**Background**

A builder of automatic production machines needs an AC servo motor to drive a main axis directly. The amplifier stands in a cabinet of its own, which also holds the overload trip and braking. The motor hangs by its flange from a steel plate of about 550 x 550 x 30 mm, in oil mist and dust. The maker builds electric motors.

**Goals**

- 7.5 kW at 1,500 rpm, continuous: 48 N m. Peak 119 N m; top speed 3,000 rpm.
- Shaft loads of 1,760 N across, 36 mm ahead of the mounting face, and 590 N along the axis.
- Position feedback of 4,096 pulses a turn.
- 20,000 hours at 1,500 rpm without regreasing.
- 2,000 motors a year.

**Constraints**

- Machine side: standard 180 mm square flange, 114.3 mm pilot 3.2 mm high, four M12 bolts on a 200 mm circle.
- Coupling: shaft end 32 mm across, reaching 65 mm ahead of the mounting face, with a 10 x 8 x 50 mm key and an M12 thread in its centre.
- Amplifier: three-phase, 200 V, 55 A continuous, 130 A peak. It expects RS-422 pairs A, B, index, and pole signals U, V, W, and gives 5 V at 150 mA.
- Cables: 23 mm for power, taped up to 27 mm at its clamp, and 12 mm for signals, on MIL-DTL-5015 plugs of shell 32 with four contacts and shell 20 with 17. The plugs are part of the supply.
- Room: 375 mm behind the mounting face, 100 mm from the axis to the sides and below, 170 mm above it without plugs.
- Mass: 45 kg at most, with points for a hoist.
- Air from -20 to 40 °C. No blown air or coolant at the motor.
- IP67, apart from the shaft opening and the plugs.
- Coils are laid and motors assembled by hand at benches. No mould or die may have more than one moving side core.

**Design reasoning**

**Torque in a closed box**

7,500 W at 157 rad/s is 48 N m. With no air supplied, the heat must leave through the housing and the mounting plate. A fan and cowl behind the motor would have to fit in the 38 mm that I end up with, so the motor cools itself.

The amplifier's pole signals call for a synchronous motor, so I put magnets on the rotor. The stator has a 100 mm bore and a 170 mm stack. At the bore, 48 N m asks for a shear of 48 / (2π × 0.05² × 0.17) = 18 kPa, which is reasonable for a self-cooled machine.

For the winding I compare two layouts. Twelve teeth with a coil on each give short end turns, but with eight poles they cog 24 times a turn and need 15° of skew. With their lower winding factor, the stack grows to about 193 mm for the same current. The end turns win that length back, but sheets, core and magnets gain about 2.5 kg. I take 36 slots with coils spanning four. Cogging then has 72 periods a turn, 5° each, and four rows of magnets stepped by 1.25° cancel most of it.

Each coil is ten turns of three 1.0 mm wires. Fine wires can be laid by hand through a 2.4 mm slot mouth. A phase has four parallel paths of three coils. I estimate 0.93 N m/A, to be measured: 52 A for 48 N m, and 128 A for the peak. At 3,000 rpm the back-EMF between lines is 0.93 × 314 / 3 × √3 = 169 V, which leaves 31 V of the 200 V for the winding's own drop. Hot phase resistance is 0.025 × 15 / 2.36 / 4 = 0.04 Ω, so the copper gives off 3 × 52² × 0.04 = 325 W.

The sheets are 0.5 mm M400-50A, stamped and laser-welded into a stack. Liners, layer separators, wedges and phase papers are die-cut PET film faced with aramid paper, and varnish fixes the whole winding.

**Frame and the grip on the stator**

A die-cast housing 268 mm long, cored from one end, would need 4.7 mm of taper a side at 1° of draft, all to be bored out. I use a sawn 6063-T6 extrusion instead, with its fins inside a 180 mm square. It weighs about 6,000 mm² × 268 mm × 2.7 g/cm³ = 4.3 kg. The same section in iron would add 7 kg and break the mass limit. The corner channels leave room for the M12 bolts and their washers.

Aluminium grows away from steel. A shrink of 0.1 mm on 165 mm is gone after 0.1 / (165 × 11.5e-6) = 53 K, at about 73 °C. A plain shrink that holds at 115 °C needs about 0.18 mm plus both tolerances, and the frame's 3.9 mm webs must carry that in frost. So three 15 mm lands centre the stack with 0.1 mm of shrink, and two beds between them hold heat-conducting epoxy 0.1 mm thick, cured at 120 °C. After cooling, the joint grips like a 0.19 mm shrink. The epoxy also carries heat: 0.1 mm of air there would cost about 325 × 0.0001 / (0.03 × 0.065) = 17 K.

**Rotor, bearings and shaft**

The magnets are 4 mm arcs on a turned C45 core, bought unmagnetised so that they can be handled. Moulded PBT-GF30 strips set their pitch and skew. At 3,000 rpm a 37 g magnet pulls with 0.037 × 0.0465 × 314² = 170 N. The 0.5 mm glass-fibre band over it sees about 11 MPa. The rotor is 98 mm across, which leaves an air gap of 1 mm. The core is shrunk on the shaft by 0.06 mm; at a friction of 0.12 that holds over 6 kN m.

The shaft is ground C45. It steps from 32 mm to 40 mm for the seal and 45 mm for the front bearing. Through the keyway, counted as 27 mm round, peak torque and side load together give about 58 MPa. Even trebled for the keyway's notch, 174 MPa stays under the 230 MPa or so that C45 bears in endless reversal.

The bearings stand 249 mm apart. The side load puts 1,760 × 311.5 / 249 = 2,200 N on the front one and 440 N on the rear. The front 6309 takes the axial load too, and 180 N from a wave washer at the rear. At an equivalent 0.56 × 2.2 + 2 × 0.77 = 2.8 kN and a rating of about 55 kN, its fatigue life is some 84,000 hours at 1,500 rpm. A shaft collar and a circlip hold its inner ring; the flange and a 5 mm steel retainer hold its outer ring. The rear 6307 slides against that washer, because frame and shaft differ by about 0.27 mm when hot. Both have steel shields that don't rub and grease for 150 °C.

A bare aluminium seat would open by nearly 0.09 mm round a hot bearing. So flange and rear bracket are A356 gravity die castings, poured round knurled steel liners. Each liner is bored in one clamping with the spigot that centres it in the frame.

**Feedback on a tail that moves**

The rear bearing slides and has clearance, so the shaft's tail can shift by about 0.05 mm. A glass disc of 1,024 lines has a pitch of 0.107 mm at 17.5 mm radius. With the disc straight on the tail and the sensor on the bracket, that shift would be half a line, or about two pulses. I therefore give the encoder its own two 6802 bearings, preloaded by a wave washer. Its hub sits on a 1:10 taper, and a 0.3 mm leaf spring stops the body from turning while it follows the tail. The sensor interpolates by four to give 4,096 pulses. Fourteen wires serve the six pairs and the supply.

**Connectors**

On the rear face, beside or below the encoder cover, the 57.2 mm power receptacle would reach past 100 mm from the axis, and above the cover stands the signal receptacle. So the power receptacle goes on top of the frame, on a pedestal over the rear end turns, where the leads come straight up through a 26 mm window. The earth lead's screw passes through the pedestal's bare floor into the frame. Pedestal and encoder cover are A380 pressure die castings. The cover needs one slide, for the harness's way up to its receptacle, and the pedestal none.

O-rings seal both frame ends, the cover and the pedestal; gaskets seal the receptacles. All of these, and the seals under the screws, are of fluororubber (FKM). It costs more, but nitrile, good for 100 °C, would harden near the 115 °C frame. A double-lipped nitrile seal closes the shaft opening.

**Assembly and service**

The wound stator drops into the hot frame and cures upright. The rotor, with bearings and flange on it, goes in on a slide, held by the centres in its shaft, so that the magnets can't pull it onto the teeth. Bracket, pedestal and leads follow. Direct current then holds the rotor on a pole while the encoder hub is turned by its flats and tightened. The harness loops behind the board, so the cover comes off far enough to unplug it.

For service, the shaft seal comes out from the front. M6 threads jack off the flange and bracket, and an M5 screw forces the encoder hub off its taper.

**Check against the brief**

- Power, torque and speed: to be tested; the currents, 52 of 55 A and 128 of 130 A, fit only if the estimated torque per ampere holds hot and at peak. Below 119 / 130 = 0.92 N m/A, the stack must grow. The voltage at top speed does without load.
- Shaft loads: met by the sums at the keyway and the front bearing; the castings are to be tested.
- Life: fatigue of the main bearings met, 84,000 hours at the more loaded front one against 20,000; the encoder's bearings, the lip seal and the grease at the hot rear bearing to be tested.
- Feedback: 4,096 pulses met; supply current to be tested. Six pairs at 2 V into 100 Ω take 120 mA and the lamp up to 50 mA, which is over the 150 mA even before the sensor. The lamp must run lower, and the buyer be asked for the amplifier's terminating resistors.
- Flange, coupling and plugs: met, with the 180 mm square, 114.3 x 3.2 mm pilot and 200 mm bolt circle, the 32 x 65 mm end with its key and M12 thread, and shells 32 and 20 with 4 and 17 contacts.
- Length: met, 337 of 375 mm.
- Sides and below: met, 90 of 100 mm.
- Above the axis: met, 150 of 170 mm to the power receptacle's top.
- Mass: met, 40 of 45 kg. Two M8 eyebolts rated 80 kg each lift it.
- IP67: to be tested, at -20 °C too, as FKM is stiffer in frost. In heat, its limit of 200 °C leaves 200 - 115 = 85 K in hand at the frame.
- Heat in 40 °C air: to be tested. I estimate 130 °C in the winding, 114 °C at the encoder board against its parts' 125 °C, and 93 °C at the flange against 100 °C for the nitrile lip, each within 13 K. Board and lip are the weak spots. The lip's own friction at 3.1 m/s adds to the flange's heat, so the shaft seal must be of FKM too, which isn't in the model yet. If the board runs too hot, its parts must be rated higher.
- Touch: not safe, as a frame at 115 °C burns a hand at once. The yellow label on top warns of this with the hot-surface sign and the words "Fit guard". The manual must warn of it too, and call for a guard on the machine, far enough out that air still passes freely over the motor. The buyer has yet to agree to it.
- Cold at -20 °C: to be tested. I estimate 160 MPa in the frame's webs, against a yield that may be as low as 170 MPa. That is the price of a grip that lasts when hot, and it stays open: the stress must be worked out in full, and a larger radius in the corner channels would thicken the webs.
- Tooling: met, with one side core at most.
- Volume: to be tested at the benches, as 2,000 motors need 72,000 hand-laid coils a year.

design.py (build123d, millimetres) builds the pieces and their assembly, and ends with product, the parts list, where each made piece names the folder of its shop programs. Its other words: bodies: what moves as one, the first standing still; joins: how the copies of a body hold; joints: a tree, each at 0 in the pose drawn; flexible: thin and springy; cables: drawn only; order: each copy with the way it comes from, and how far; show: about six seconds of the product at work; stands: false if it is held, hung or bolted down; mounted: what a wall, door or bench holds; yearly: how many are made in a year; spec: the ratings, loads, sizes and flows of such a product; drives: what moves each axis; tools: tool points with their payload. Part 1 of 3:

FILE: design.py
"""AC servo motor, 7.5 kW at 1,500 rpm, 180 mm flange, with optical encoder and military-style connectors.

The motor's pieces are drawn with Z along the shaft (0 at the flange's face), Y up and X across.
Pedestal, connectors, eyebolts and labels are drawn upright on their seats, with X along the shaft.
"""

import functools
import math

from build123d import *


# Flange: 180 frame servo standard, pilot 114.3 h6, four M12 bolts on a 200 circle
SIDE = 180
FLANGE_T = 18
CORNER_R = 29
PILOT_D, PILOT_H = 114.3, 3.2
MOUNT_PCD, MOUNT_D = 200, 13.5
SPOT_D, SPOT_H = 26, 1  # DIN 974-1 seat for an M12 washer
RELIEF_D, RELIEF_H = 152, 0.5  # the face bears outside this ring only
FLANGE_WEB_Z = -8
FLANGE_HUB_D = 118
POCKETS, POCKET_R, POCKET_Z, RISER_PAD_W = 4, (36, 52), -2, 32  # lighten the pilot; the risers stand on the pads between them
RIBS, RIB_T = 8, 5
CAST_STOCK, CAST_DRAFT, CAST_FILLET = 1.5, 2, 1.8
DIE_STOCK, DIE_DRAFT, DIE_FILLET = 0.5, 1, 1
LEAD_IN = 0.5

# Frame
FRAME_FRONT, FRAME_REAR = -FLANGE_T, -286
ARM = 57  # half width of each side, between the corner channels
CHANNEL_R = 14
FLAT_W = 60
GROOVE_W, GROOVE_H = 4, 4
REED_PITCH, REED_W, REED_H, REEDS = 2, 1.4, 0.6, 8  # fine ribs on the shoulders and ledges
SHOULDER_REED, LEDGE_REED = 36, 73.5  # middle of the first fine groove
SLOT_W = 5
SLOTS = ((-49.5, 4), (-40.5, 4), (-31.5, 7), (-22.5, 5), (-13.5, 3.5), (-4.5, 3),
         (4.5, 3), (13.5, 3.5), (22.5, 5), (31.5, 8), (40.5, 11), (49.5, 14))  # height and depth of the gaps between the side fins
EXTRUDED_BORE, FRAME_BORE = 161, 163
SPIGOT_D, SPIGOT_L, SPIGOT_ID, SPIGOT_PLAY = 166, 8, 154, 0.08
RING_D, RING_CORD, RING_GROOVE_W, RING_GROOVE_AT = 162, 2.5, 3.2, 2.4
BOLT_AT, BOLT_DEPTH = (47, 78), 22  # four at each end, a quarter turn apart
BOLT_SINK_D, BOLT_SINK_H = 14, 11
DOWEL_AT, DOWEL_D, DOWEL_L, DOWEL_OUT = (-37, 81), 5, 12, 4
JACK_D = 6  # two threads in flange and rear bracket, to jack them off the frame
EYES = ((48, -165, 103), (-48, -113, -3))  # across, along, and the angle at which the ring came tight
EYE_SEAT_D, EYE_SEAT_H, EYE_DEPTH = 16.5, 0.8, 16.3
WINDOW_Z, WINDOW_D = -260, 26  # for the leads

# Stator: 36 slots, 8 poles, double-layer lap winding
STATOR_D, STATOR_BORE = 165, 100
# The stack is shrunk in and bonded. Three lands centre it; the beds between them hold a heat-conducting class F epoxy, which is cured at 120 C
# with the frame grown. So the joint grips as a shrink of 0.19 would, and stays pressed up to 120 C, while the frame's 3.9 webs bear it in frost.
STATOR_SHRINK, LAND_L, GLUE_GAP = 0.1, 15, 0.1
SHEET_T, SHEETS = 0.5, 340  # stacked to height, within a sheet, and welded under the press
STACK = SHEET_T * SHEETS
STACK_FRONT = -78
STACK_REAR = STACK_FRONT - STACK
STACK_MID = STACK_FRONT - STACK / 2
STATOR_SLOTS, COIL_SPAN = 36, 4
SLOT_ANGLE = 360 / STATOR_SLOTS
TOOTH_W, MOUTH_W = 4.8, 2.4
TIP_R, SLOT_END_R = 51.2, 68.5  # under the tooth tips; centre of the slot's round end
WELDS, WELD_R = 6, 2  # grooves for the seams along the stack
NOTCH_W, NOTCH_R = 4, 81  # clocks the sheets on the stacking mandrel, and the stator in the shrinking fixture
FILM_T, LINER_L, SLOT_PLAY = 0.25, STACK + 6, 0.08  # liners, wedges, separators and phase papers; the varnish fills the play
CAP_LAP = 3  # wedges and separators are channels, whose legs lap the liner
LAYER_R, LAYER_GAP = 62.7, 0.6  # a separator parts each slot into two equal layers, which 30 wires fill to 73%
BUNDLE_W, BUNDLE_H, BUNDLE_R, BUNDLE_GAP = 7.5, 9.4, 3, 1  # a coil's section in the end turns, and the room between the layers there
END_TURN = ((0.15, 7.5), (0.5, 11.5), (0.85, 15.5), (1, 19))  # share of the way to the nose, and distance from the stack
COIL_STRAIGHT, END_TURN_R = 4, LAYER_R + BUNDLE_GAP / 2 + BUNDLE_H
TAPE_T = 0.2  # on the end turns of every third coil, which parts the other two phases
PAPER_START, TONGUE_W, TONGUE_L = 3.7, 5, 6  # the phase paper lies between the layers; a tongue laps each separator
PAPER_NOTCH_W, PAPER_NOTCH_H = 3, 1  # between the coils' noses, where the links cross over
LACING_W, LACING_T, LACING_FOOT = 1.5, 0.5, 3.5  # a stitch passes under the end turns over each tooth

# Rotor
CORE_D, CORE_BORE, CORE_SHRINK = 89, 52, 0.06
POLES, ROWS = 8, 4
MAGNET_T, MAGNET_ARC, MAGNET_SKEW = 4, 36, 1.25
SPACER_T, SPACER_PLAY = 2.7, 0.04  # stepped strips between the poles set the magnets' pitch and skew; the play is in degrees
BAND_T = 0.5
PUTTY_R = 36

# Bearings and seal. The bearings have steel shields, which don't rub and add no heat; the lip seal keeps dirt from them
FRONT_BEARING, FRONT_BEARING_Z = (45, 100, 25), -39  # 6309; its rear face
REAR_BEARING, REAR_BEARING_Z = (35, 80, 21), -286  # 6307; its rear face
FRONT_STOP_Z = FRONT_BEARING_Z + FRONT_BEARING[2]
REAR_STOP_Z = REAR_BEARING_Z + REAR_BEARING[2]
FRONT_SHOULDER_D = 89
BALL_SHARE = 0.3  # a ball's diameter, of the difference between a bearing's outside and its bore
SLEEVE_T, SLEEVE_STOCK = 3, 1  # knurled steel liners are cast into the hubs, and bored in one clamping with the spigots
SEAT_PLAY = 0.02  # G6: the outer rings slide in
JOURNAL_PRESS = 0.01  # k5, for bearings of C3 clearance
HUB_FACE_Z = FRONT_BEARING_Z + 0.2  # the outer ring stands proud, so the retainer presses it with 3 kN before it seats
SEAL, SEAL_Z, SEAL_STOP_D = (40, 62, 7), 1, 56  # goes in from the front; its sprung lip faces the machine's oil
WAVE_D, WAVE_ID, WAVE_T, WAVE_H = 79.4, 69, 0.8, 3
RETAINER_T, RETAINER_D, RETAINER_PCD, RETAINER_EAR_D = 5, 118, 128, 16
RETAINER_SINK_D, RETAINER_SINK_H = 10, 10
FRONT_CLIP = dict(groove=42.5, t=1.75, lug=6.7, width=4.7, hole=2.5, gap=5.6)  # DIN 471 45 x 1.75
CLIP_PLAY = 0.1

# Shaft: a short special end, with a DIN 6885 keyway underneath and an M12 hole in its centre
SHAFT_D, SHAFT_END = 32, 65
SHAFT_STEP_Z, JOURNAL_Z = 4, -8
COLLAR_D, NECK_D, TAIL_D, TAIL_Z = 56, 44, 28, -297
KEY_W, KEY_H, KEY_L, KEY_DEPTH, KEY_Z = 10, 8, 50, 5, 36
KEYWAY_W = KEY_W - 0.03  # P9
CENTRE_THREAD, CENTRE_DEPTH, CENTRE_D, TAIL_CENTRE_D = 12, 28, 17, 6  # it is ground between these 60 degree centres
TAPER_D, TAPER, TAPER_END, TAPER_THREAD_DEPTH = 11, 0.1, -308, 10  # encoder seat 1 : 10

# Rear bracket
BRACKET_REAR = -294
BRACKET_HUB_D, BRACKET_RIB_T, BRACKET_RIB_H = 98, 7, 3.5  # the diagonal ribs take the cover screws
REGISTER_D, REGISTER_ID, REGISTER_H = 76, 66, 6  # for the encoder cover
REGISTER_Z = BRACKET_REAR - REGISTER_H
COVER_RING_D, COVER_RING_CORD = 72.5, 2
COVER_GROOVE_D, COVER_GROOVE_W, COVER_GROOVE_AT = 72.8, 2.5, 2.4  # the ring is squeezed by 20%
PAD_D = 9

# Encoder cover
COVER_REAR, COVER_WALL = -337, 3
COVER_FLANGE, COVER_FLANGE_T, COVER_FLANGE_R, COVER_SCREW_PITCH = (108, 96), 4, 10, 82
COVER_D = 82
COVER_MOUTH_D, COVER_MOUTH_ANGLE = 77.6, 20  # lead-in for the O-ring
FIN_T, FIN_PITCH, FIN_TIPS = 3.4, 8, (52, 52, 45, 38, 31.5)  # half widths, from the middle outward
TOWER_W, TOWER_TOP = 41, 70
TOWER_NECK, TOWER_LIP, TOWER_ROOM, TOWER_BOSS = 36.5, 3, 30.5, 5.4
SIGNAL_Z = -318

# Encoder: a phased-array sensor reads 1,024 lines in parallel light and interpolates them to 4,096 pulses
LEAF_T, LEAF_D, LEAF_ID, LEAF_EAR_W = 0.3, 52, 47, 8
LEAF_INNER_R, LEAF_OUTER_R, LEAF_ANGLE = 16, 32, 45
ENCODER_Z = REGISTER_Z - LEAF_T  # the body's front face; the depths below count from it
ENCODER_D, ENCODER_L, NOSE_D, NOSE_L = 56, 18, 38, 1.5
SMALL_BEARING, SMALL_BEARINGS_START = (15, 24, 5), 1  # two 6802, of C3 clearance, as the taper swells the hub
LIP_D, LIP_L, LIP_AT = 21, 1, SMALL_BEARINGS_START + SMALL_BEARING[2]  # it stands between the outer rings, and so holds the body on the spindle both ways
SMALL_WAVE = (23.6, 19.6, 0.3, 1.2)  # outside, bore, sheet, fitted height: it lies behind the lip and presses that on the front bearing, which preloads both
SMALL_BEARINGS_END, SMALL_SEAT_D = LIP_AT + LIP_L + SMALL_WAVE[3] + SMALL_BEARING[2], SMALL_BEARING[1] + 0.01  # H6: the outer rings slide, so the preload stays as the body warms
DISC_ROOM_D, DISC_ROOM_FLOOR = 44, 14
HUB_FRONT, HUB_END, HUB_SHOULDER_D, HUB_FLANGE_D, HUB_WEB = -2, 25.5, 17.5, 24, (8.5, 11.7)
HUB_FLATS, HUB_FLATS_L = 11, 4  # behind the board: a spanner turns the hub on its taper, to set the disc to the poles
HUB_CLIP = dict(groove=14.3, t=1, lug=2.4, width=2.2, hole=1.3, gap=2)  # inverted ring in a DIN 471 15 x 1 groove: it stays clear of the bearing's outer ring; its lugs as short ears
DISC_D, DISC_BORE, DISC_T, DISC_SEAT, TRACK_R = 39, 13, 1, 15.6, 17.5  # the lines, 0.107 apart, face the sensor across 0.5
LAMP_D, LAMP_SINK_D, LAMP_SEAT = 4.8, 6, 6
LAMP_CAN, LAMP_RIM, LAMP_LENS_H, LAMP_PITCH, LAMP_LEAD = (4.7, 4.6), (5.4, 0.3), 1.2, 2.54, 2  # TO-46 with a collimating lens
LAMP_WIRE_R, LAMP_WIRE_D, LAMP_PAD_X = 25, 3.5, 0.9
LAMP_SLOT_W, LAMP_SLOT_H = 4, 5
BOARD_T, BOARD_HOLE_D, BOARD_PCD, BOARD_SCREW_D = 1.6, 14, 50, 2.2
BOARD_Z = ENCODER_Z - ENCODER_L
HEADER_Y, HEADER_PINS, HEADER_PITCH = 18, 14, 1

# Pedestal and connectors: MIL-DTL-5015 shells 32 and 20
POWER_Z = -251
GASKET_T, GASKET_SET = 1, 0.8  # free and squeezed
PEDESTAL_H, PEDESTAL_TOP, PEDESTAL_NOSE, PEDESTAL_R = 34.5, 58.4, 13, 5
PEDESTAL_ROOM, PEDESTAL_FLOOR, PEDESTAL_BOSS, PEDESTAL_THREAD = 52, 3.5, 9, 10
PEDESTAL_PIN_D, NOSE_POCKET_X, NOSE_POCKET_H, NOSE_WALL = 5.4, 29, 20, 2.5  # cored from below, outside the O-ring
PEDESTAL_SEAT, PEDESTAL_SEAT_R, PEDESTAL_SINK = (74, 66), 6.5, 0.5  # milled into the top flat and left bare: it earths the pedestal
SEAT_RING_D, SEAT_RING_CORD, SEAT_GROOVE_W, SEAT_GROOVE_H = 50, 2, 2.7, 1.5
FLOOR_SCREWS = [(x, y) for x in (-10, 10) for y in (-19, 19)]  # inside the O-ring, like the dowels and the earth screw
FLOOR_DOWELS, FLOOR_DOWEL_D, FLOOR_DOWEL_L = [(0, -20), (0, 20)], 3, 8
EARTH_AT, EARTH_TURN, LUG_T, LUG_ANGLE = (17, 2), 60, 1.2, 70
POWER = dict(side=57.2, t=3.2, pitch=44.5, hole=4.4, thread=50.8, nose=22, back_d=47.6, back=8, pin=5.7, cup=8.5, cup_l=9, ring=56.3, ring_l=24)
SIGNAL = dict(side=38.1, t=3, pitch=29.4, hole=3.2, thread=31.75, nose=18, back_d=28.6, back=7, pin=1.6, cup=2.6, cup_l=6, ring=37.3, ring_l=18)
SHELL_PITCH, SHELL_WALL, COUPLED = 1.411, 2.5, 10  # 18 threads an inch; how far the plug screws on
POWER_PIN_R, SIGNAL_PIN_R = 12, (10, 4.5)
POWER_SHELL_D, POWER_SHELL_TOP, POWER_LUG_Z = 52, 53, 44
ELBOW_D, ELBOW_Z, ELBOW_R, ELBOW_OUT = 29, 56, 20, 27
POWER_CLAMP = dict(d=51.6, l=17, thread=44.45, bore=37, cable=27, ears=21, ear_d=9, ear_l=8.5, post=7, strap=3.5, screw=4, screw_l=38)
SIGNAL_CLAMP = dict(d=35, l=15, thread=30.16, bore=20, cable=12, ears=15, ear_d=8, ear_l=5, post=5, strap=3, screw=3, screw_l=20)
CLAMP_THREAD_L = 9
POWER_CLAMP_ANGLE = -31

# Labels
LABEL_SIDE, LABEL_R, LABEL_T, LABEL_AT = 67, 1.5, 0.2, (-134, -8.5)
PLATE_L, PLATE_W, PLATE_R, PLATE_T, PLATE_Z = 37, 26, 1.5, 0.3, -61.5
PLATE_FILM_RIM, PLATE_FILM_T = 2, 0.1

# Washers: bore, outside, thickness
LOCK_WASHER = {4: (4.1, 7, 1.2), 5: (5.1, 9.2, 1.2), 8: (8.1, 12.7, 2)}
PLAIN_WASHER = {8: (8.4, 16, 1.6)}
BONDED_SEAL = {3: (3.6, 7.5, 1), 5: (5.7, 9, 1)}  # under each screw whose hole leads into the motor

CLEARANCE = {2: 2.2, 3: 3.4, 4: 4.5, 5: 5.5, 8: 9}
CUT = Mode.SUBTRACT


def polar(r, degrees):
    return r * math.cos(math.radians(degrees)), r * math.sin(math.radians(degrees))


def circle_of(r, count, start=0):
    return [polar(r, start + 360 * k / count) for k in range(count)]


def square_of(pitch):
    return [(x * pitch / 2, y * pitch / 2) for x, y in ((1, 1), (-1, 1), (-1, -1), (1, -1))]


BOLTS = [BOLT_AT, (-BOLT_AT[1], BOLT_AT[0]), (-BOLT_AT[0], -BOLT_AT[1]), (BOLT_AT[1], -BOLT_AT[0])]
JACKS = [(-BOLT_AT[0], BOLT_AT[1]), (BOLT_AT[0], -BOLT_AT[1])]
MOUNTS = circle_of(MOUNT_PCD / 2, 4, 45)
RETAINER_SCREWS = circle_of(RETAINER_PCD / 2, 4)
COVER_SCREWS = square_of(COVER_SCREW_PITCH)
LEAF_INNER = circle_of(LEAF_INNER_R, 2, LEAF_ANGLE)
LEAF_OUTER = circle_of(LEAF_OUTER_R, 2, LEAF_ANGLE + 90)
BOARD_SCREWS = circle_of(BOARD_PCD / 2, 4, 45)
POWER_PINS = circle_of(POWER_PIN_R, 4)  # earth D toward the shaft end, then A, B, C
SIGNAL_PINS = circle_of(SIGNAL_PIN_R[0], 12, 15) + circle_of(SIGNAL_PIN_R[1], 5)


def rounds(d, z0, z1, at=((0, 0),), mode=Mode.ADD):
    """Cylinders or holes along Z, from z0 to z1."""
    with Locations(*[(x, y, (z0 + z1) / 2) for x, y in at]):
        Cylinder(d / 2, abs(z1 - z0), mode=mode)


def drafted(d, z0, z1, at=((0, 0),), draft=CAST_DRAFT, mode=Mode.ADD):
    """Cast bosses or cored holes along Z, d across at z0 and narrowing toward z1."""
    small = d / 2 - abs(z1 - z0) * math.tan(math.radians(draft))
    with Locations(*[(x, y, (z0 + z1) / 2) for x, y in at]):
        Cone(*((d / 2, small) if z1 > z0 else (small, d / 2)), abs(z1 - z0), mode=mode)


def from_top(d, top, depth, at):
    """Holes that go down from the height top, at places (X, Z)."""
    with Locations(*[Location((x, top - depth / 2, z), (90, 0, 0)) for x, z in at]):
        Cylinder(d / 2, depth, mode=CUT)


def half_section(points):
    """The section of a round piece from (diameter, z) corners, to be revolved about Z."""
    with BuildSketch(Plane.XZ) as section:
        with BuildLine():
            Polyline(*[(d / 2, z) for d, z in points], close=True)
        make_face()
    return section.sketch


def ring_section(d, bore, length, edge=LEAD_IN):
    """A ring from z = 0 up, with its four edges chamfered."""
    return half_section([(bore + 2 * edge, 0), (d - 2 * edge, 0), (d, edge), (d, length - edge), (d - 2 * edge, length),
                         (bore + 2 * edge, length), (bore, length - edge), (bore, edge)])


def inside_corners(part):
    """The edges at which two faces meet in a hollow corner."""
    sides = {}
    for face in part.faces():
        for edge in face.edges():
            sides.setdefault(edge, []).append(face.normal_at(edge @ 0.5))
    return ShapeList(edge for edge, n in sides.items() if len(n) == 2 and n[0].get_angle(n[1]) > 10 and part.is_inside(edge @ 0.5 + (n[0] - n[1]) * 0.05))


# ---------------------------------------------------------------- housing

def cross_outline():
    """The square with its four corner channels, which frame and rear bracket share."""
    with BuildSketch() as outline:
        Rectangle(SIDE, SIDE)
        with GridLocations(SIDE + 2 * ARM, SIDE + 2 * ARM, 2, 2):
            RectangleRounded(SIDE, SIDE, CHANNEL_R, mode=CUT)
        fillet([v for v in outline.vertices() if max(abs(v.X), abs(v.Y)) > SIDE / 2 - 0.1], 1)
    return outline.sketch


@functools.cache
def frame_section():
    """The extruded profile: top flat between two grooves, finely ribbed shoulders and ledges, finned sides."""
    half, outline = SIDE / 2, cross_outline()
    with BuildSketch() as section:
        add(outline)
        with GridLocations(FLAT_W + GROOVE_W, SIDE, 2, 2):
            RectangleRounded(GROOVE_W, 2 * GROOVE_H, 1, mode=CUT)
        for k in range(REEDS):
            with GridLocations(2 * (SHOULDER_REED + k * REED_PITCH), SIDE + REED_W - 2 * REED_H, 2, 2):
                Circle(REED_W / 2, mode=CUT)
            with GridLocations(2 * (LEDGE_REED + k * REED_PITCH), 2 * ARM + REED_W - 2 * REED_H, 2, 2):
                Circle(REED_W / 2, mode=CUT)
        for height, depth in SLOTS:
            with Locations((half, height), (-half, -height)):
                SlotOverall(2 * depth, SLOT_W, mode=CUT)
        Circle(EXTRUDED_BORE / 2, mode=CUT)
    return section.sketch


def frame_register(end, inward):
    """A counterbore for a spigot, with a lead-in for its O-ring."""
    return [(SPIGOT_D + 1.2, end), (SPIGOT_D, end + inward * 1.5), (SPIGOT_D, end + inward * (SPIGOT_L + 0.5))]


FRAME_REAR_BORE = [*frame_register(FRAME_REAR, 1), (STATOR_D, FRAME_REAR + SPIGOT_L + 2), (STATOR_D, STACK_FRONT), (FRAME_BORE, STACK_FRONT)]
BED_D, BED_L = STATOR_D + STATOR_SHRINK + 2 * GLUE_GAP, (STACK - 3 * LAND_L) / 2
GLUE_BEDS = [[(STATOR_D, z), (BED_D, z + 1), (BED_D, z + BED_L - 1), (STATOR_D, z + BED_L)] for z in (STACK_REAR + LAND_L, STACK_MID + LAND_L / 2)]
FRAME_FRONT_BORE = [*frame_register(FRAME_FRONT, -1), (FRAME_BORE, FRAME_FRONT - SPIGOT_L - 0.5)]
SEAT_Y, SEAT_Z = SIDE / 2 - PEDESTAL_SINK, POWER_Z + PEDESTAL_NOSE / 2
SEAT_SCREWS, SEAT_DOWELS, SEAT_EARTH = ([(y, POWER_Z + x) for x, y in places] for places in (FLOOR_SCREWS, FLOOR_DOWELS, [EARTH_AT]))
SEAT_DOWEL_DEPTH = 5
EYE_HOLES = [eye[:2] for eye in EYES]
DOWEL_DEPTH = DOWEL_L - DOWEL_OUT
TOP_WALL = 15  # holes in the top flat go through into the bore


def make_frame():
    section = frame_section()
    with BuildPart() as frame:
        extrude(section.moved(Pos(0, 0, FRAME_REAR)), FRAME_FRONT - FRAME_REAR, dir=(0, 0, 1))
        revolve(half_section([(0, FRAME_REAR), *FRAME_REAR_BORE, *FRAME_FRONT_BORE[::-1], (0, FRAME_FRONT)]), Axis.Z, mode=CUT)
        for bed in GLUE_BEDS:
            revolve(half_section([(0, bed[0][1]), *bed, (0, bed[-1][1])]), Axis.Z, mode=CUT)
        for end, inward in ((FRAME_FRONT, -1), (FRAME_REAR, 1)):
            rounds(8, end, end + inward * BOLT_DEPTH, BOLTS, CUT)
            rounds(DOWEL_D, end, end + inward * DOWEL_DEPTH, [DOWEL_AT], CUT)
        from_top(EYE_SEAT_D, SIDE / 2, EYE_SEAT_H, EYE_HOLES)
        from_top(8, SIDE / 2, EYE_DEPTH, EYE_HOLES)
        from_top(WINDOW_D, SIDE / 2, TOP_WALL, [(0, WINDOW_Z)])
        with BuildSketch(Plane.XZ.offset(-SEAT_Y)):
            with Locations((0, SEAT_Z)):
                RectangleRounded(*PEDESTAL_SEAT[::-1], PEDESTAL_SEAT_R)
        extrude(amount=-PEDESTAL_SINK, mode=CUT)
        with BuildSketch(Plane.XZ.offset(-SEAT_Y)):
            with Locations((0, POWER_Z)):
                Circle(SEAT_RING_D / 2 + SEAT_GROOVE_W)
                Circle(SEAT_RING_D / 2, mode=CUT)
        extrude(amount=SEAT_GROOVE_H, mode=CUT)
        from_top(4, SEAT_Y, TOP_WALL, SEAT_SCREWS)
        from_top(5, SEAT_Y, TOP_WALL, SEAT_EARTH)
        from_top(FLOOR_DOWEL_D, SEAT_Y, SEAT_DOWEL_DEPTH, SEAT_DOWELS)
    return frame.part


def spigot_profile(face, way, d=SPIGOT_D, length=SPIGOT_L):
    """A spigot's outside from its end back to the face that it stands on."""
    end = face + way * length
    return [(d - SPIGOT_PLAY - 2 * LEAD_IN, end), (d - SPIGOT_PLAY, end - way * LEAD_IN), (d - SPIGOT_PLAY, face)]


def ring_groove(face, way, root=RING_D, at=RING_GROOVE_AT, width=RING_GROOVE_W):
    near, far = face + way * at, face + way * (at + width)
    return half_section([(root, near), (root + 6, near), (root + 6, far), (root, far)])


def rib_sketch(z, inner, outer, thickness):
    with BuildSketch(Plane.XY.offset(z)) as ribs:
        with PolarLocations((inner + outer) / 4, RIBS):
            Rectangle((outer - inner) / 2 + 4, thickness)
    return ribs.sketch


FRONT_SLEEVE = (FRONT_BEARING[1] + 2 * SLEEVE_T, FRONT_BEARING[1] + SEAT_PLAY, FRONT_STOP_Z - HUB_FACE_Z)
REAR_SLEEVE = (REAR_BEARING[1] + 2 * SLEEVE_T, REAR_BEARING[1] + SEAT_PLAY, REAR_BEARING[2] + WAVE_H)
FRONT_ROUGH_D, REAR_ROUGH_D = (bearing[1] - 2 * SLEEVE_STOCK for bearing in (FRONT_BEARING, REAR_BEARING))


@functools.cache
def flange_casting():
    """The flange as it leaves the die, with its liner in it and stock on all that is turned. The die parts at the rear face."""
    parting, hub_end = -FLANGE_T - CAST_STOCK, HUB_FACE_Z - CAST_STOCK
    ribs = rib_sketch(FLANGE_WEB_Z, FLANGE_HUB_D, SPIGOT_ID, RIB_T)
    with BuildPart() as casting:
        with BuildSketch(Plane.XY.offset(parting)):
            RectangleRounded(SIDE, SIDE, CORNER_R)
        extrude(amount=FLANGE_T + 2 * CAST_STOCK, taper=CAST_DRAFT)
        drafted(PILOT_D + 2 * CAST_STOCK, CAST_STOCK, PILOT_H + CAST_STOCK)
        drafted(SPIGOT_D + 2 * CAST_STOCK, parting, parting - SPIGOT_L)
        drafted(SPIGOT_ID, parting - SPIGOT_L, FLANGE_WEB_Z, mode=CUT)
        drafted(FLANGE_HUB_D + 2, FLANGE_WEB_Z, hub_end)
        drafted(RETAINER_EAR_D + 2, FLANGE_WEB_Z, hub_end, RETAINER_SCREWS)
        extrude(ribs, FLANGE_WEB_Z - parting, dir=(0, 0, -1), taper=CAST_DRAFT)
        drafted(FRONT_SHOULDER_D - 2 * CAST_STOCK, FRONT_STOP_Z - CAST_STOCK, JOURNAL_Z - CAST_STOCK, mode=CUT)
        rounds(FRONT_ROUGH_D, hub_end, FRONT_STOP_Z - CAST_STOCK, mode=CUT)
        drafted(SEAL_STOP_D - 2 * CAST_STOCK, JOURNAL_Z - CAST_STOCK, PILOT_H + CAST_STOCK, mode=CUT)
        with BuildSketch(Plane.XY.offset(PILOT_H + CAST_STOCK)) as pockets:
            Circle(POCKET_R[1])
            Circle(POCKET_R[0], mode=CUT)
            with PolarLocations(sum(POCKET_R) / 2, POCKETS):
                Rectangle(POCKET_R[0], RISER_PAD_W, mode=CUT)
            fillet(pockets.vertices(), 3)
        extrude(amount=POCKET_Z - PILOT_H - CAST_STOCK, taper=2 * CAST_DRAFT, mode=CUT)
        fillet(inside_corners(casting.part), CAST_FILLET)
    return casting.part


FLANGE_BORE = [(FRONT_SLEEVE[0], FRONT_STOP_Z), (FRONT_SHOULDER_D, FRONT_STOP_Z), (FRONT_SHOULDER_D, JOURNAL_Z), (SEAL_STOP_D, JOURNAL_Z)]
SEAL_BORE = [(SEAL[1] + 2 * LEAD_IN, PILOT_H), (SEAL[1], PILOT_H - 1.5), (SEAL[1], SEAL_Z - SEAL[2]), (SEAL_STOP_D, SEAL_Z - SEAL[2])]
FLANGE_FACE = [(PILOT_D - 2 * LEAD_IN, PILOT_H), (PILOT_D, PILOT_H - LEAD_IN), (PILOT_D, -RELIEF_H), (RELIEF_D - 22, -RELIEF_H), (RELIEF_D, 0)]
SWING = 240  # clears the corners of flange and bracket


def make_flange():
    casting, spigot_end = flange_casting(), -FLANGE_T - SPIGOT_L
    with BuildPart() as flange:
        add(casting)
        revolve(half_section([(0, 10), (0, PILOT_H), *FLANGE_FACE, (SWING, 0), (SWING, 10)]), Axis.Z, mode=CUT)
        revolve(half_section([(0, -50), (0, HUB_FACE_Z), (SPIGOT_ID - 4, HUB_FACE_Z), (SPIGOT_ID - 4, spigot_end),
                              *spigot_profile(-FLANGE_T, -1), (SWING, -FLANGE_T), (SWING, -50)]), Axis.Z, mode=CUT)
        revolve(half_section([(0, HUB_FACE_Z), (FRONT_SLEEVE[0], HUB_FACE_Z), *FLANGE_BORE, *SEAL_BORE[::-1], (0, PILOT_H)]), Axis.Z, mode=CUT)
        revolve(ring_groove(-FLANGE_T, -1), Axis.Z, mode=CUT)
        rounds(MOUNT_D, 0, -FLANGE_T, MOUNTS, CUT)
        rounds(SPOT_D, -FLANGE_T, SPOT_H - FLANGE_T, MOUNTS, CUT)
        rounds(CLEARANCE[8], 0, -FLANGE_T, BOLTS, CUT)
        rounds(BOLT_SINK_D, 0, -BOLT_SINK_H, BOLTS, CUT)
        rounds(CLEARANCE[5], 0, HUB_FACE_Z, RETAINER_SCREWS, CUT)
        rounds(RETAINER_SINK_D, 0, -RETAINER_SINK_H, RETAINER_SCREWS, CUT)
        rounds(DOWEL_D + 0.1, -FLANGE_T, DOWEL_OUT + 1 - FLANGE_T, [DOWEL_AT], CUT)
        rounds(JACK_D, 0, -FLANGE_T, JACKS, CUT)
    return flange.part


REAR_FLOOR_Z = REAR_BEARING_Z - WAVE_H


@functools.cache
def bracket_casting():
    """The rear bracket as it leaves the die, with its liner in it and stock on all that is turned. The die parts at the face toward the frame."""
    parting, back, hub_end = FRAME_REAR + CAST_STOCK, BRACKET_REAR - CAST_STOCK, REAR_STOP_Z + CAST_STOCK
    outline, ribs = cross_outline(), rib_sketch(FRAME_REAR, BRACKET_HUB_D, SPIGOT_ID, BRACKET_RIB_T)
    with BuildPart() as casting:
        extrude(outline.moved(Pos(0, 0, parting)), parting - back, dir=(0, 0, -1), taper=CAST_DRAFT)
        drafted(SPIGOT_D + 2 * CAST_STOCK, parting, parting + SPIGOT_L)
        drafted(SPIGOT_ID, parting + SPIGOT_L, FRAME_REAR, mode=CUT)
        drafted(BRACKET_HUB_D + 2, FRAME_REAR, hub_end)
        extrude(ribs, BRACKET_RIB_H, dir=(0, 0, 1), taper=CAST_DRAFT)
        rounds(REAR_ROUGH_D, hub_end, REAR_FLOOR_Z + CAST_STOCK, mode=CUT)
        drafted(TAIL_D - 2, REAR_FLOOR_Z + CAST_STOCK, back, mode=CUT)
        drafted(REGISTER_D + 2 * CAST_STOCK, back, back - REGISTER_H)
        drafted(REGISTER_ID, back - REGISTER_H, BRACKET_REAR, mode=CUT)
        drafted(PAD_D, BRACKET_REAR, back - REGISTER_H, LEAF_OUTER)
        fillet(inside_corners(casting.part), CAST_FILLET)
    return casting.part


BRACKET_BORE = [(REAR_SLEEVE[0], REAR_FLOOR_Z), (TAIL_D + 1, REAR_FLOOR_Z), (TAIL_D + 1, BRACKET_REAR)]
COVER_THREAD_DEPTH, PAD_THREAD_DEPTH = 8, 6.5


def make_bracket():
    casting = bracket_casting()
    with BuildPart() as bracket:
        add(casting)
        revolve(half_section([(0, -250), (0, REAR_STOP_Z), (SPIGOT_ID - 4, REAR_STOP_Z), (SPIGOT_ID - 4, FRAME_REAR + SPIGOT_L),
                              *spigot_profile(FRAME_REAR, 1), (SWING, FRAME_REAR), (SWING, -250)]), Axis.Z, mode=CUT)
        revolve(half_section([(0, -310), (0, REGISTER_Z), *spigot_profile(BRACKET_REAR, -1, REGISTER_D, REGISTER_H),
                              (SWING, BRACKET_REAR), (SWING, -310)]), Axis.Z, mode=CUT)
        revolve(half_section([(0, REAR_STOP_Z), (REAR_SLEEVE[0], REAR_STOP_Z), *BRACKET_BORE, (0, BRACKET_REAR)]), Axis.Z, mode=CUT)
        revolve(ring_groove(FRAME_REAR, 1), Axis.Z, mode=CUT)
        revolve(ring_groove(BRACKET_REAR, -1, COVER_GROOVE_D, COVER_GROOVE_AT, COVER_GROOVE_W), Axis.Z, mode=CUT)
        rounds(CLEARANCE[8], FRAME_REAR, BRACKET_REAR, BOLTS, CUT)
        rounds(DOWEL_D + 0.1, FRAME_REAR, FRAME_REAR - DOWEL_OUT - 1, [DOWEL_AT], CUT)
        rounds(JACK_D, FRAME_REAR, BRACKET_REAR, JACKS, CUT)
        rounds(4, BRACKET_REAR, BRACKET_REAR + COVER_THREAD_DEPTH, COVER_SCREWS, CUT)
        rounds(3, REGISTER_Z, REGISTER_Z + PAD_THREAD_DEPTH, LEAF_OUTER, CUT)
    return bracket.part


def liner_bore(bore, length):
    """A liner's bore from its mouth, at z = 0."""
    return [(bore + 2 * LEAD_IN, 0), (bore, LEAD_IN), (bore, length)]


def bearing_liner(d, bore, length):
    with BuildPart() as liner:
        revolve(half_section([*liner_bore(bore, length), (d, length), (d, 0)]), Axis.Z)
    return liner.part


def make_front_liner():
    return bearing_liner(*FRONT_SLEEVE)


def make_rear_liner():
    return bearing_liner(*REAR_SLEEVE)


def retainer_outline():
    with BuildSketch() as outline:
        Circle(RETAINER_D / 2)
        with Locations(*RETAINER_SCREWS):
            Circle(RETAINER_EAR_D / 2)
        fillet([v for v in outline.vertices() if abs(math.hypot(v.X, v.Y) - RETAINER_D / 2) < 0.01 and abs(v.X * v.Y) > 1], 6)
        Circle(FRONT_SHOULDER_D / 2, mode=CUT)
    return outline.sketch


def make_retainer():
    outline = retainer_outline()
    with BuildPart() as retainer:
        extrude(outline, RETAINER_T, dir=(0, 0, 1))
        rounds(5, 0, RETAINER_T, RETAINER_SCREWS, CUT)
    return retainer.part


COVER_PARTING = BRACKET_REAR - COVER_FLANGE_T
SIGNAL_SCREWS = [(x, SIGNAL_Z + z) for x, z in square_of(SIGNAL["pitch"])]
COVER_MOUTH_L = (COVER_MOUTH_D - REGISTER_D) / 2 / math.tan(math.radians(COVER_MOUTH_ANGLE))
COVER_BORE = [(COVER_MOUTH_D, BRACKET_REAR), (REGISTER_D, BRACKET_REAR - COVER_MOUTH_L), (REGISTER_D, REGISTER_Z - 0.5)]
TOWER_THREAD_DEPTH = 8
TOWER_CAST_TOP = TOWER_TOP + 1.2  # its draft and the stock for facing


def cover_room():
    """What the die's core forms inside the cover."""
    with BuildPart() as room:
        drafted(REGISTER_D - 2 * DIE_STOCK, BRACKET_REAR + DIE_STOCK, COVER_REAR + COVER_WALL, draft=1.5 * DIE_DRAFT)
        fillet(room.edges().filter_by(GeomType.CIRCLE).sort_by(Axis.Z)[0], 1.5)
    return room.part


def cover_relief():
    """Cores out the flange where the tower stands behind it."""
    with BuildPart() as relief:
        with BuildSketch(Plane.XY.offset(BRACKET_REAR + DIE_STOCK)):
            with Locations((0, COVER_D / 2 + 1.5)):
                SlotOverall(TOWER_NECK - 3, 5.5)
        extrude(amount=-COVER_FLANGE_T - DIE_STOCK - 1.5, taper=5 * DIE_DRAFT)
        fillet(relief.edges().group_by(Axis.Z)[0], DIE_FILLET)
    return relief.part


def tower_room():
    """What the die's slide forms: the way for the harness, up to the receptacle."""
    with BuildPart() as room:
        with BuildSketch(Plane.XZ.offset(-TOWER_CAST_TOP)) as plan:
            with Locations((0, SIGNAL_Z)):
                Rectangle(TOWER_ROOM, TOWER_ROOM)
                with GridLocations(SIGNAL["pitch"] + TOWER_BOSS, SIGNAL["pitch"] + TOWER_BOSS, 2, 2):
                    RectangleRounded(2 * TOWER_BOSS, 2 * TOWER_BOSS, 2 * DIE_FILLET, mode=CUT)
            fillet([v for v in plan.vertices() if max(abs(v.X), abs(v.Y - SIGNAL_Z)) > TOWER_ROOM / 2 - 0.01], DIE_FILLET)
        extrude(amount=TOWER_TOP - COVER_D / 3, taper=1.2 * DIE_DRAFT)
    return room.part


@functools.cache
def cover_outside():
    with BuildPart() as outside:
        with BuildSketch(Plane.XY.offset(COVER_PARTING)):
            RectangleRounded(*COVER_FLANGE, COVER_FLANGE_R)
        extrude(amount=COVER_FLANGE_T + DIE_STOCK, taper=3 * DIE_DRAFT)
        with BuildSketch(Plane.XY.offset(COVER_PARTING)) as section:
            Circle(COVER_D / 2)
            for k, tip in enumerate(FIN_TIPS):
                with GridLocations(0, (2 * k + 1) * FIN_PITCH, 1, 2):
                    SlotOverall(2 * tip, FIN_T)
            Rectangle(TOWER_NECK, TOWER_TOP, align=(Align.CENTER, Align.MIN))
            with Locations((0, TOWER_CAST_TOP)):
                Rectangle(TOWER_W, TOWER_CAST_TOP - TOWER_TOP + TOWER_LIP, align=(Align.CENTER, Align.MAX))
            fillet([v for v in section.vertices() if (abs(math.hypot(v.X, v.Y) - COVER_D / 2) < 0.01 and abs(v.Y) > 1) or abs(abs(v.X) - TOWER_NECK / 2) < 0.01], 1.5 * DIE_FILLET)
        extrude(amount=COVER_REAR - COVER_PARTING, taper=DIE_DRAFT)
    return outside.part


def cover_casting():
    outside, hollows = cover_outside(), [cover_room(), cover_relief(), tower_room()]
    with BuildPart() as casting:
        add(outside)
        add(hollows, mode=CUT)
    return casting.part


def make_cover():
    casting = cover_casting()
    with BuildPart() as cover:
        add(casting)
        revolve(half_section([(0, FRAME_REAR), (SWING, FRAME_REAR), (SWING, BRACKET_REAR), *COVER_BORE, (0, COVER_BORE[-1][1])]), Axis.Z, mode=CUT)
        with Locations((0, TOWER_TOP, SIGNAL_Z)):
            Box(2 * TOWER_W, 2, 2 * TOWER_W, align=(Align.CENTER, Align.MIN, Align.CENTER), mode=CUT)
        rounds(CLEARANCE[4], BRACKET_REAR, COVER_PARTING, COVER_SCREWS, CUT)
        from_top(3, TOWER_TOP, TOWER_THREAD_DEPTH, SIGNAL_SCREWS)
    return cover.part


def pedestal_size(z):
    """The pedestal's width at a height, and how far its nose stands out: the sides lean in a little, the front slopes."""
    share = z / PEDESTAL_H
    return FLAT_W - share * (FLAT_W - PEDESTAL_TOP), PEDESTAL_NOSE * (1 - share)


def pedestal_plan(z):
    width, nose = pedestal_size(z)
    with BuildSketch(Plane.XY.offset(z)) as plan:
        with Locations((nose / 2, 0)):
            RectangleRounded(width + nose, width, PEDESTAL_R)
    return plan.sketch


POWER_SCREWS, WINDOW_X = square_of(POWER["pitch"]), WINDOW_Z - POWER_Z
PEDESTAL_PINS_MEET = PEDESTAL_H - PEDESTAL_THREAD


def pedestal_outside():
    plans = [pedestal_plan(z) for z in (-DIE_STOCK, PEDESTAL_H + DIE_STOCK)]
    with BuildPart() as outside:
        loft(plans, ruled=True)
    return outside.part


def pedestal_room():
    """What the die forms from above: the room for the leads, with a boss for the receptacle in each corner, and leads for their threads."""
    with BuildPart() as room:
        with BuildSketch(Plane.XY.offset(PEDESTAL_H + DIE_STOCK)) as plan:
            Rectangle(PEDESTAL_ROOM, PEDESTAL_ROOM)
            with GridLocations(POWER["pitch"] + FLAT_W, POWER["pitch"] + FLAT_W, 2, 2):
                RectangleRounded(FLAT_W + PEDESTAL_BOSS, FLAT_W + PEDESTAL_BOSS, PEDESTAL_BOSS / 2, mode=CUT)
            fillet([v for v in plan.vertices() if max(abs(v.X), abs(v.Y)) > PEDESTAL_ROOM / 2 - 0.01], 3 * DIE_FILLET)
        extrude(amount=PEDESTAL_FLOOR - PEDESTAL_H - DIE_STOCK, taper=1.5 * DIE_DRAFT)
        fillet(room.edges().group_by(Axis.Z)[0], DIE_FILLET)
        drafted(3, PEDESTAL_H + DIE_STOCK, PEDESTAL_PINS_MEET, POWER_SCREWS, draft=1.2 * DIE_DRAFT)
    return room.part


def pedestal_pocket():
    """Cores out the sloping nose."""
    inside = pedestal_outside().moved(Pos(-NOSE_WALL, 0, 0))
    with BuildPart() as pocket:
        with BuildSketch(Plane.XY.offset(-DIE_STOCK)):
            with Locations((NOSE_POCKET_X, 0)):
                Rectangle(2 * PEDESTAL_NOSE, FLAT_W - 2 * PEDESTAL_R, align=(Align.MIN, Align.CENTER))
        extrude(amount=NOSE_POCKET_H, taper=2 * DIE_DRAFT)
        add(inside, mode=Mode.INTERSECT)
        fillet(pocket.edges().filter_by(lambda edge: edge.center().Z > 0), DIE_FILLET)
    return pocket.part


def pedestal_casting():
    outside, hollows = pedestal_outside(), [pedestal_room(), pedestal_pocket()]
    with BuildPart() as casting:
        add(outside)
        add(hollows, mode=CUT)
        drafted(PEDESTAL_PIN_D, -DIE_STOCK, PEDESTAL_PINS_MEET, POWER_SCREWS, draft=1.2 * DIE_DRAFT, mode=CUT)
        drafted(WINDOW_D + 0.4, -DIE_STOCK, PEDESTAL_FLOOR, [(WINDOW_X, 0)], draft=3 * DIE_DRAFT, mode=CUT)
    return casting.part


def make_pedestal():
    casting = pedestal_casting()
    with BuildPart() as pedestal:
        add(casting)
        split(bisect_by=Plane.XY, keep=Keep.TOP)
        split(bisect_by=Plane.XY.offset(PEDESTAL_H), keep=Keep.BOTTOM)
        rounds(4, PEDESTAL_PINS_MEET, PEDESTAL_H, POWER_SCREWS, CUT)
        rounds(CLEARANCE[4], 0, PEDESTAL_FLOOR, FLOOR_SCREWS, CUT)
        rounds(CLEARANCE[5], 0, PEDESTAL_FLOOR, [EARTH_AT], CUT)
        rounds(FLOOR_DOWEL_D + 0.1, 0, PEDESTAL_FLOOR, FLOOR_DOWELS, CUT)
    return pedestal.part


def label_outline():
    with BuildSketch() as outline:
        RegularPolygon(LABEL_SIDE / math.sqrt(3), 3, rotation=90)
        fillet(outline.vertices(), LABEL_R)
    return outline.sketch


def make_warning_label():
    """Printed in black with the hot-surface sign and the words "Fit guard"; the print isn't drawn."""
    outline = label_outline()
    with BuildPart() as label:
        extrude(outline, LABEL_T, dir=(0, 0, 1))
    return label.part


def make_nameplate():
    with BuildPart() as plate:
        with BuildSketch():
            RectangleRounded(PLATE_L, PLATE_W, PLATE_R)
        extrude(amount=PLATE_T)
    return plate.part


def make_nameplate_film():
    """A clear film that guards the plate; its rim is stuck down on the frame, but drawn flat"""
    with BuildPart() as film:
        with BuildSketch():
            RectangleRounded(PLATE_L + 2 * PLATE_FILM_RIM, PLATE_W + 2 * PLATE_FILM_RIM, PLATE_R)
        extrude(amount=PLATE_FILM_T)
    return film.part


# ---------------------------------------------------------------- stator

FLANK = math.radians(SLOT_ANGLE / 2)
SLOT_END_ROUND = SLOT_END_R * math.sin(FLANK) - TOOTH_W / 2


def slot_half_width(r, inset=0):
    """The teeth have parallel flanks, so a slot widens outward."""
    return r * math.tan(FLANK) - (TOOTH_W / 2 + inset) / math.cos(FLANK)


def slot_shape(start, inset=0):
    """A slot along X from the radius start to its round end."""
    end = SLOT_END_ROUND - inset
    x, y = SLOT_END_R - end * math.sin(FLANK), end * math.cos(FLANK)
    with BuildSketch() as shape:
        with BuildLine():
            Polyline((x, y), (start, slot_half_width(start, inset)), (start, -slot_half_width(start, inset)), (x, -y))
            ThreePointArc((x, -y), (SLOT_END_R + end, 0), (x, y))
        make_face()
    return shape.sketch


@functools.cache
def lamination_outline():
    slot = slot_shape(TIP_R)
    with BuildSketch() as outline:
        Circle((STATOR_D + STATOR_SHRINK) / 2)
        Circle(STATOR_BORE / 2, mode=CUT)
        with PolarLocations(0, STATOR_SLOTS):
            add(slot, mode=CUT)
        with PolarLocations(STATOR_BORE / 2, STATOR_SLOTS):
            Rectangle(4, MOUTH_W, mode=CUT)
        with PolarLocations(STATOR_D / 2, WELDS, SLOT_ANGLE / 2):
            Circle(WELD_R, mode=CUT)
        with Locations((0, -NOTCH_R)):
            Rectangle(NOTCH_W, NOTCH_W, align=(Align.CENTER, Align.MAX), mode=CUT)
    return outline.sketch


def make_lamination():
    outline = lamination_outline()
    with BuildPart() as lamination:
        extrude(outline, SHEET_T, dir=(0, 0, 1))
    return lamination.part


LINER_START, LINED = TIP_R + SLOT_PLAY, FILM_T + SLOT_PLAY
SEPARATOR_R = LAYER_R + LAYER_GAP / 2 - FILM_T


def make_slot_liner():
    outside, inside = slot_shape(LINER_START, SLOT_PLAY), slot_shape(TIP_R, LINED)
    with BuildPart() as liner:
        with BuildSketch():
            add(outside)
            add(inside, mode=CUT)
        extrude(amount=LINER_L / 2, both=True)
    return liner.part


def cap_section(start):
    """A channel of film across the slot at the radius start; its legs point outward and lie on the liner."""
    with BuildSketch() as section:
        for inset, mode in ((0, Mode.ADD), (FILM_T, CUT)):
            with BuildSketch(mode=mode) as shape:
                radii = (start + inset, start + CAP_LAP + inset)
                Polygon(*[(r, way * slot_half_width(r, LINED + inset)) for way in (-1, 1) for r in radii[::-way]], align=None)
                fillet(shape.vertices().group_by(Axis.X)[0], 2 * FILM_T - inset)
    return section.sketch


def slot_cap(start):
    section = cap_section(start)
    with BuildPart() as cap:
        extrude(section, LINER_L / 2, dir=(0, 0, 1), both=True)
    return cap.part


def make_wedge():
    return slot_cap(LINER_START)


def make_separator():
    return slot_cap(SEPARATOR_R)


def make_phase_paper():
    """A band between the two layers of the end turns, with a tongue into each slot; z = 0 is the stack's face."""
    with BuildPart() as paper:
        rounds(2 * SEPARATOR_R, PAPER_START - TONGUE_L, PAPER_START)
        with BuildSketch(Plane.XY.offset(PAPER_START)):
            with PolarLocations(SEPARATOR_R, STATOR_SLOTS):
                Rectangle(TONGUE_W, TONGUE_W)
        extrude(amount=-TONGUE_L, mode=Mode.INTERSECT)
        rounds(2 * SEPARATOR_R, PAPER_START, END_TURN[-1][1])
        rounds(2 * (SEPARATOR_R - FILM_T), PAPER_START - TONGUE_L, END_TURN[-1][1], mode=CUT)
        with BuildSketch(Plane.XY.offset(END_TURN[-1][1])):
            with PolarLocations(SEPARATOR_R, STATOR_SLOTS, SLOT_ANGLE / 2):
                Rectangle(PAPER_NOTCH_W, PAPER_NOTCH_W)
        extrude(amount=-PAPER_NOTCH_H, mode=CUT)
    return paper.part


def coil_side(outer):
    """A coil's section at the slot's mouth: the inner layer under the wedge, the outer one in the slot's end."""
    r0, r1 = (LAYER_R + LAYER_GAP / 2, SLOT_END_R + SLOT_END_ROUND - LINED) if outer else (LINER_START + FILM_T, LAYER_R - LAYER_GAP / 2)
    w0, w1 = slot_half_width(r0, LINED), slot_half_width(r1, LINED)
    with BuildSketch() as side:
        Polygon((r0, -w0), (r1, -w1), (r1, w1), (r0, w0), align=None)
        fillet(side.vertices().group_by(Axis.X)[-1], SLOT_END_ROUND - LINED - 0.1 if outer else 1)
        fillet(side.vertices().group_by(Axis.X)[0], 1)
    return side.sketch.face()


def coil_bundle(outer, grow=0):
    """A coil's section in the end turns, where the wires spread."""
    middle = LAYER_R + (1 if outer else -1) * (BUNDLE_GAP + BUNDLE_H) / 2
    r0, r1, w = middle - BUNDLE_H / 2 - grow, middle + BUNDLE_H / 2 + grow, BUNDLE_W / 2 + grow
    with BuildSketch() as bundle:
        Polygon((r0, -w), (r1, -w), (r1, w), (r0, w), align=None)
        fillet(bundle.vertices(), BUNDLE_R + grow)
    return bundle.sketch.face()


def leg_angle(outer):
    return (1 if outer else -1) * COIL_SPAN * SLOT_ANGLE / 2


def turn_section(outer, level, grow=0):
    share, z = END_TURN[level]
    return Pos(0, 0, z) * Rot(0, 0, leg_angle(outer) * (1 - share)) * coil_bundle(outer, grow)

def end_turn(grow=0):
    """Two legs that lean together and join over a nose; z = 0 is the stack's face."""
    inner, outer = ([turn_section(outer, level, grow) for level in range(len(END_TURN))] for outer in (False, True))
    with BuildPart() as turn:
        loft(inner)
        loft(outer)
        revolve(inner[-1], Axis((LAYER_R, 0, END_TURN[-1][1]), (0, 1, 0)), 180)
    return turn.part


def make_coil():
    """Two sides four slots apart, each under its cap, and two end turns; ten turns of three wires as one bundle"""
    turn, face = end_turn(), Pos(0, 0, STACK / 2)
    sides = [(Rot(0, 0, leg_angle(outer)), coil_side(outer), cap_section(start), turn_section(outer, 0)) for outer, start in ((False, LINER_START), (True, SEPARATOR_R))]
    with BuildPart() as coil:
        for slot, side, cap, bundle in sides:
            extrude(slot * side, STACK / 2 + COIL_STRAIGHT, dir=(0, 0, 1))
            extrude(slot * cap, LINER_L / 2, dir=(0, 0, 1), mode=CUT)
            loft([face * Pos(0, 0, COIL_STRAIGHT) * slot * side, face * bundle])
        add(turn.moved(face))
        mirror(about=Plane.XY)
    return coil.part


def make_front_tape():
    """Half-lapped round one end turn; the laps as one skin"""
    outside, turn = end_turn(TAPE_T), end_turn()
    with BuildPart() as tape:
        add(outside)
        add(turn, mode=CUT)
    return tape.part


def make_rear_tape():
    front = make_front_tape()
    with BuildPart() as tape:
        add(front)
        mirror(about=Plane.XY, mode=Mode.REPLACE)
    return tape.part


def make_lacing():
    """A stitch round the end turns at each tooth, and the run that chains them; z = 0 is the stack's face."""
    half, nose, run = END_TURN_R + TAPE_T - LAYER_R, END_TURN[-1][1], END_TURN[-1][1] - LACING_W - 0.2
    with BuildSketch(Plane.XZ) as bundle:
        with Locations((LAYER_R, LACING_FOOT)):
            Rectangle(2 * half, nose - LACING_FOOT, align=(Align.CENTER, Align.MIN))
        fillet(bundle.vertices().group_by(Axis.Y)[0], 1.5)
        with Locations((LAYER_R, nose)):
            Circle(half)
    stitch = extrude(offset(bundle.sketch, LACING_T) - bundle.sketch, LACING_W / 2, both=True)
    with BuildPart() as lacing:
        rounds(2 * (LAYER_R + half) + 3 * LACING_T, run, run + LACING_W)
        rounds(2 * (LAYER_R + half) + LACING_T, run, run + LACING_W, mode=CUT)
        with PolarLocations(0, STATOR_SLOTS, SLOT_ANGLE / 2):
            add(stitch)
    return lacing.part


# ---------------------------------------------------------------- rotor

FRONT_JOURNAL, REAR_JOURNAL = FRONT_BEARING[0] + JOURNAL_PRESS, REAR_BEARING[0] + JOURNAL_PRESS
CORE_SEAT = CORE_BORE + CORE_SHRINK


def taper_d(z):
    return TAPER_D - TAPER * (TAIL_Z - z)


SHAFT_FRONT = [(SHAFT_D - 2, SHAFT_END), (SHAFT_D, SHAFT_END - 1), (SHAFT_D, SHAFT_STEP_Z), (SEAL[0] - 3, SHAFT_STEP_Z), (SEAL[0], SEAL_Z + 0.5), (SEAL[0], JOURNAL_Z),
               (FRONT_JOURNAL - 1, JOURNAL_Z), (FRONT_JOURNAL, JOURNAL_Z - 1), (FRONT_JOURNAL, FRONT_BEARING_Z), (COLLAR_D - 1, FRONT_BEARING_Z), (COLLAR_D, FRONT_BEARING_Z - 0.5)]
SHAFT_REAR = [(taper_d(TAPER_END), TAPER_END), (TAPER_D, TAIL_Z), (TAIL_D - 1, TAIL_Z), (TAIL_D, TAIL_Z + 0.5), (TAIL_D, REAR_BEARING_Z - 1),
              (REAR_JOURNAL - 1, REAR_BEARING_Z - 1), (REAR_JOURNAL, REAR_BEARING_Z), (REAR_JOURNAL, REAR_STOP_Z), (NECK_D - 1, REAR_STOP_Z), (NECK_D, REAR_STOP_Z + 0.5),
              (NECK_D, STACK_REAR - 2), (CORE_SEAT - 1, STACK_REAR - 2), (CORE_SEAT, STACK_REAR), (CORE_SEAT, STACK_FRONT), (COLLAR_D, STACK_FRONT)]
FRONT_GROOVE = (FRONT_STOP_Z, FRONT_STOP_Z + FRONT_CLIP["t"] + CLIP_PLAY)


def make_shaft():
    with BuildPart() as shaft:
        revolve(half_section([(0, SHAFT_END), *SHAFT_FRONT, *SHAFT_REAR[::-1], (0, TAPER_END)]), Axis.Z)
        revolve(half_section([(d, z) for d, zs in ((FRONT_CLIP["groove"], FRONT_GROOVE), (COLLAR_D, FRONT_GROOVE[::-1])) for z in zs]), Axis.Z, mode=CUT)
        rounds(CENTRE_THREAD, SHAFT_END, SHAFT_END - CENTRE_DEPTH, mode=CUT)
        rounds(4, TAPER_END, TAPER_END + TAPER_THREAD_DEPTH, mode=CUT)
        drafted(CENTRE_D, SHAFT_END, SHAFT_END - CENTRE_D / 2, draft=30, mode=CUT)
        drafted(TAIL_CENTRE_D, TAPER_END, TAPER_END + TAIL_CENTRE_D / 2, draft=30, mode=CUT)
        with BuildSketch(Plane.XZ.offset(SHAFT_D / 2)):
            with Locations((0, KEY_Z)):
                SlotOverall(KEY_L, KEYWAY_W, rotation=90)
        extrude(amount=-KEY_DEPTH, mode=CUT)
    return shaft.part


def make_key():
    with BuildPart() as key:
        with BuildSketch():
            SlotOverall(KEY_L, KEY_W)
        extrude(amount=KEY_H)
        chamfer(key.edges().filter_by(Plane.XY), 0.4)
    return key.part


def make_rotor_core():
    with BuildPart() as core:
        revolve(ring_section(CORE_D, CORE_BORE, STACK), Axis.Z)
    return core.part


ROW_L, ROW_PLAY, POLE_ANGLE = STACK / ROWS, 0.05, 360 / POLES
SPACER_ARC, SPACER_TOP = POLE_ANGLE - MAGNET_ARC - 2 * SPACER_PLAY, CORE_D / 2 + SPACER_T
SPACER_ANGLE = (MAGNET_ARC + POLE_ANGLE + (ROWS - 1) * MAGNET_SKEW) / 2  # from the first magnet's edge to the strip's middle


def make_magnet():
    d, end = CORE_D + 2 * MAGNET_T, ROW_L - ROW_PLAY
    with BuildPart() as magnet:
        revolve(half_section([(CORE_D, ROW_PLAY), (d, ROW_PLAY), (d, end), (CORE_D, end)]), Axis.Z, MAGNET_ARC)
    return magnet.part


def make_magnet_spacer():
    """Lies on the core between two poles, with a step for each row; its radial flanks are its draft."""
    with BuildPart() as spacer:
        for row in range(ROWS):
            middle = (row - (ROWS - 1) / 2) * MAGNET_SKEW
            with BuildSketch(Plane.XY.offset(row * ROW_L)):
                Polygon((0, 0), *[(SPACER_TOP, SPACER_TOP * math.tan(math.radians(middle + way * SPACER_ARC / 2))) for way in (-1, 1)], align=None)
                Circle(CORE_D / 2, mode=CUT)
            extrude(amount=ROW_L)
    return spacer.part


def make_band():
    with BuildPart() as band:
        rounds(CORE_D + 2 * MAGNET_T + 2 * BAND_T, 0, STACK)
        rounds(CORE_D + 2 * MAGNET_T, 0, STACK, mode=CUT)
    return band.part


def make_putty():
    with BuildPart() as putty:
        rounds(10, 0, 3)
        fillet(putty.edges().sort_by(Axis.Z)[-1], 2.5)
    return putty.part


# ---------------------------------------------------------------- encoder (z = 0 is the body's front face)

ENCODER_OUTSIDE = [(ENCODER_D - 0.6, -ENCODER_L), (ENCODER_D, 0.3 - ENCODER_L), (ENCODER_D, -NOSE_L), (NOSE_D, -NOSE_L), (NOSE_D, 0)]
ENCODER_BORE = [(DISC_ROOM_D, -ENCODER_L), (DISC_ROOM_D, -DISC_ROOM_FLOOR), (SMALL_SEAT_D + 2 * LEAD_IN, -DISC_ROOM_FLOOR),
                (SMALL_SEAT_D, LEAD_IN - DISC_ROOM_FLOOR), (SMALL_SEAT_D, -LIP_AT - LIP_L), (LIP_D, -LIP_AT - LIP_L), (LIP_D, -LIP_AT)]
ENCODER_FRONT_BORE = [(SMALL_SEAT_D + 2 * LEAD_IN, 0), (SMALL_SEAT_D, -LEAD_IN), (SMALL_SEAT_D, -LIP_AT)]
LEAF_THREAD_DEPTH, BOARD_THREAD_DEPTH = 6.5, 5.2
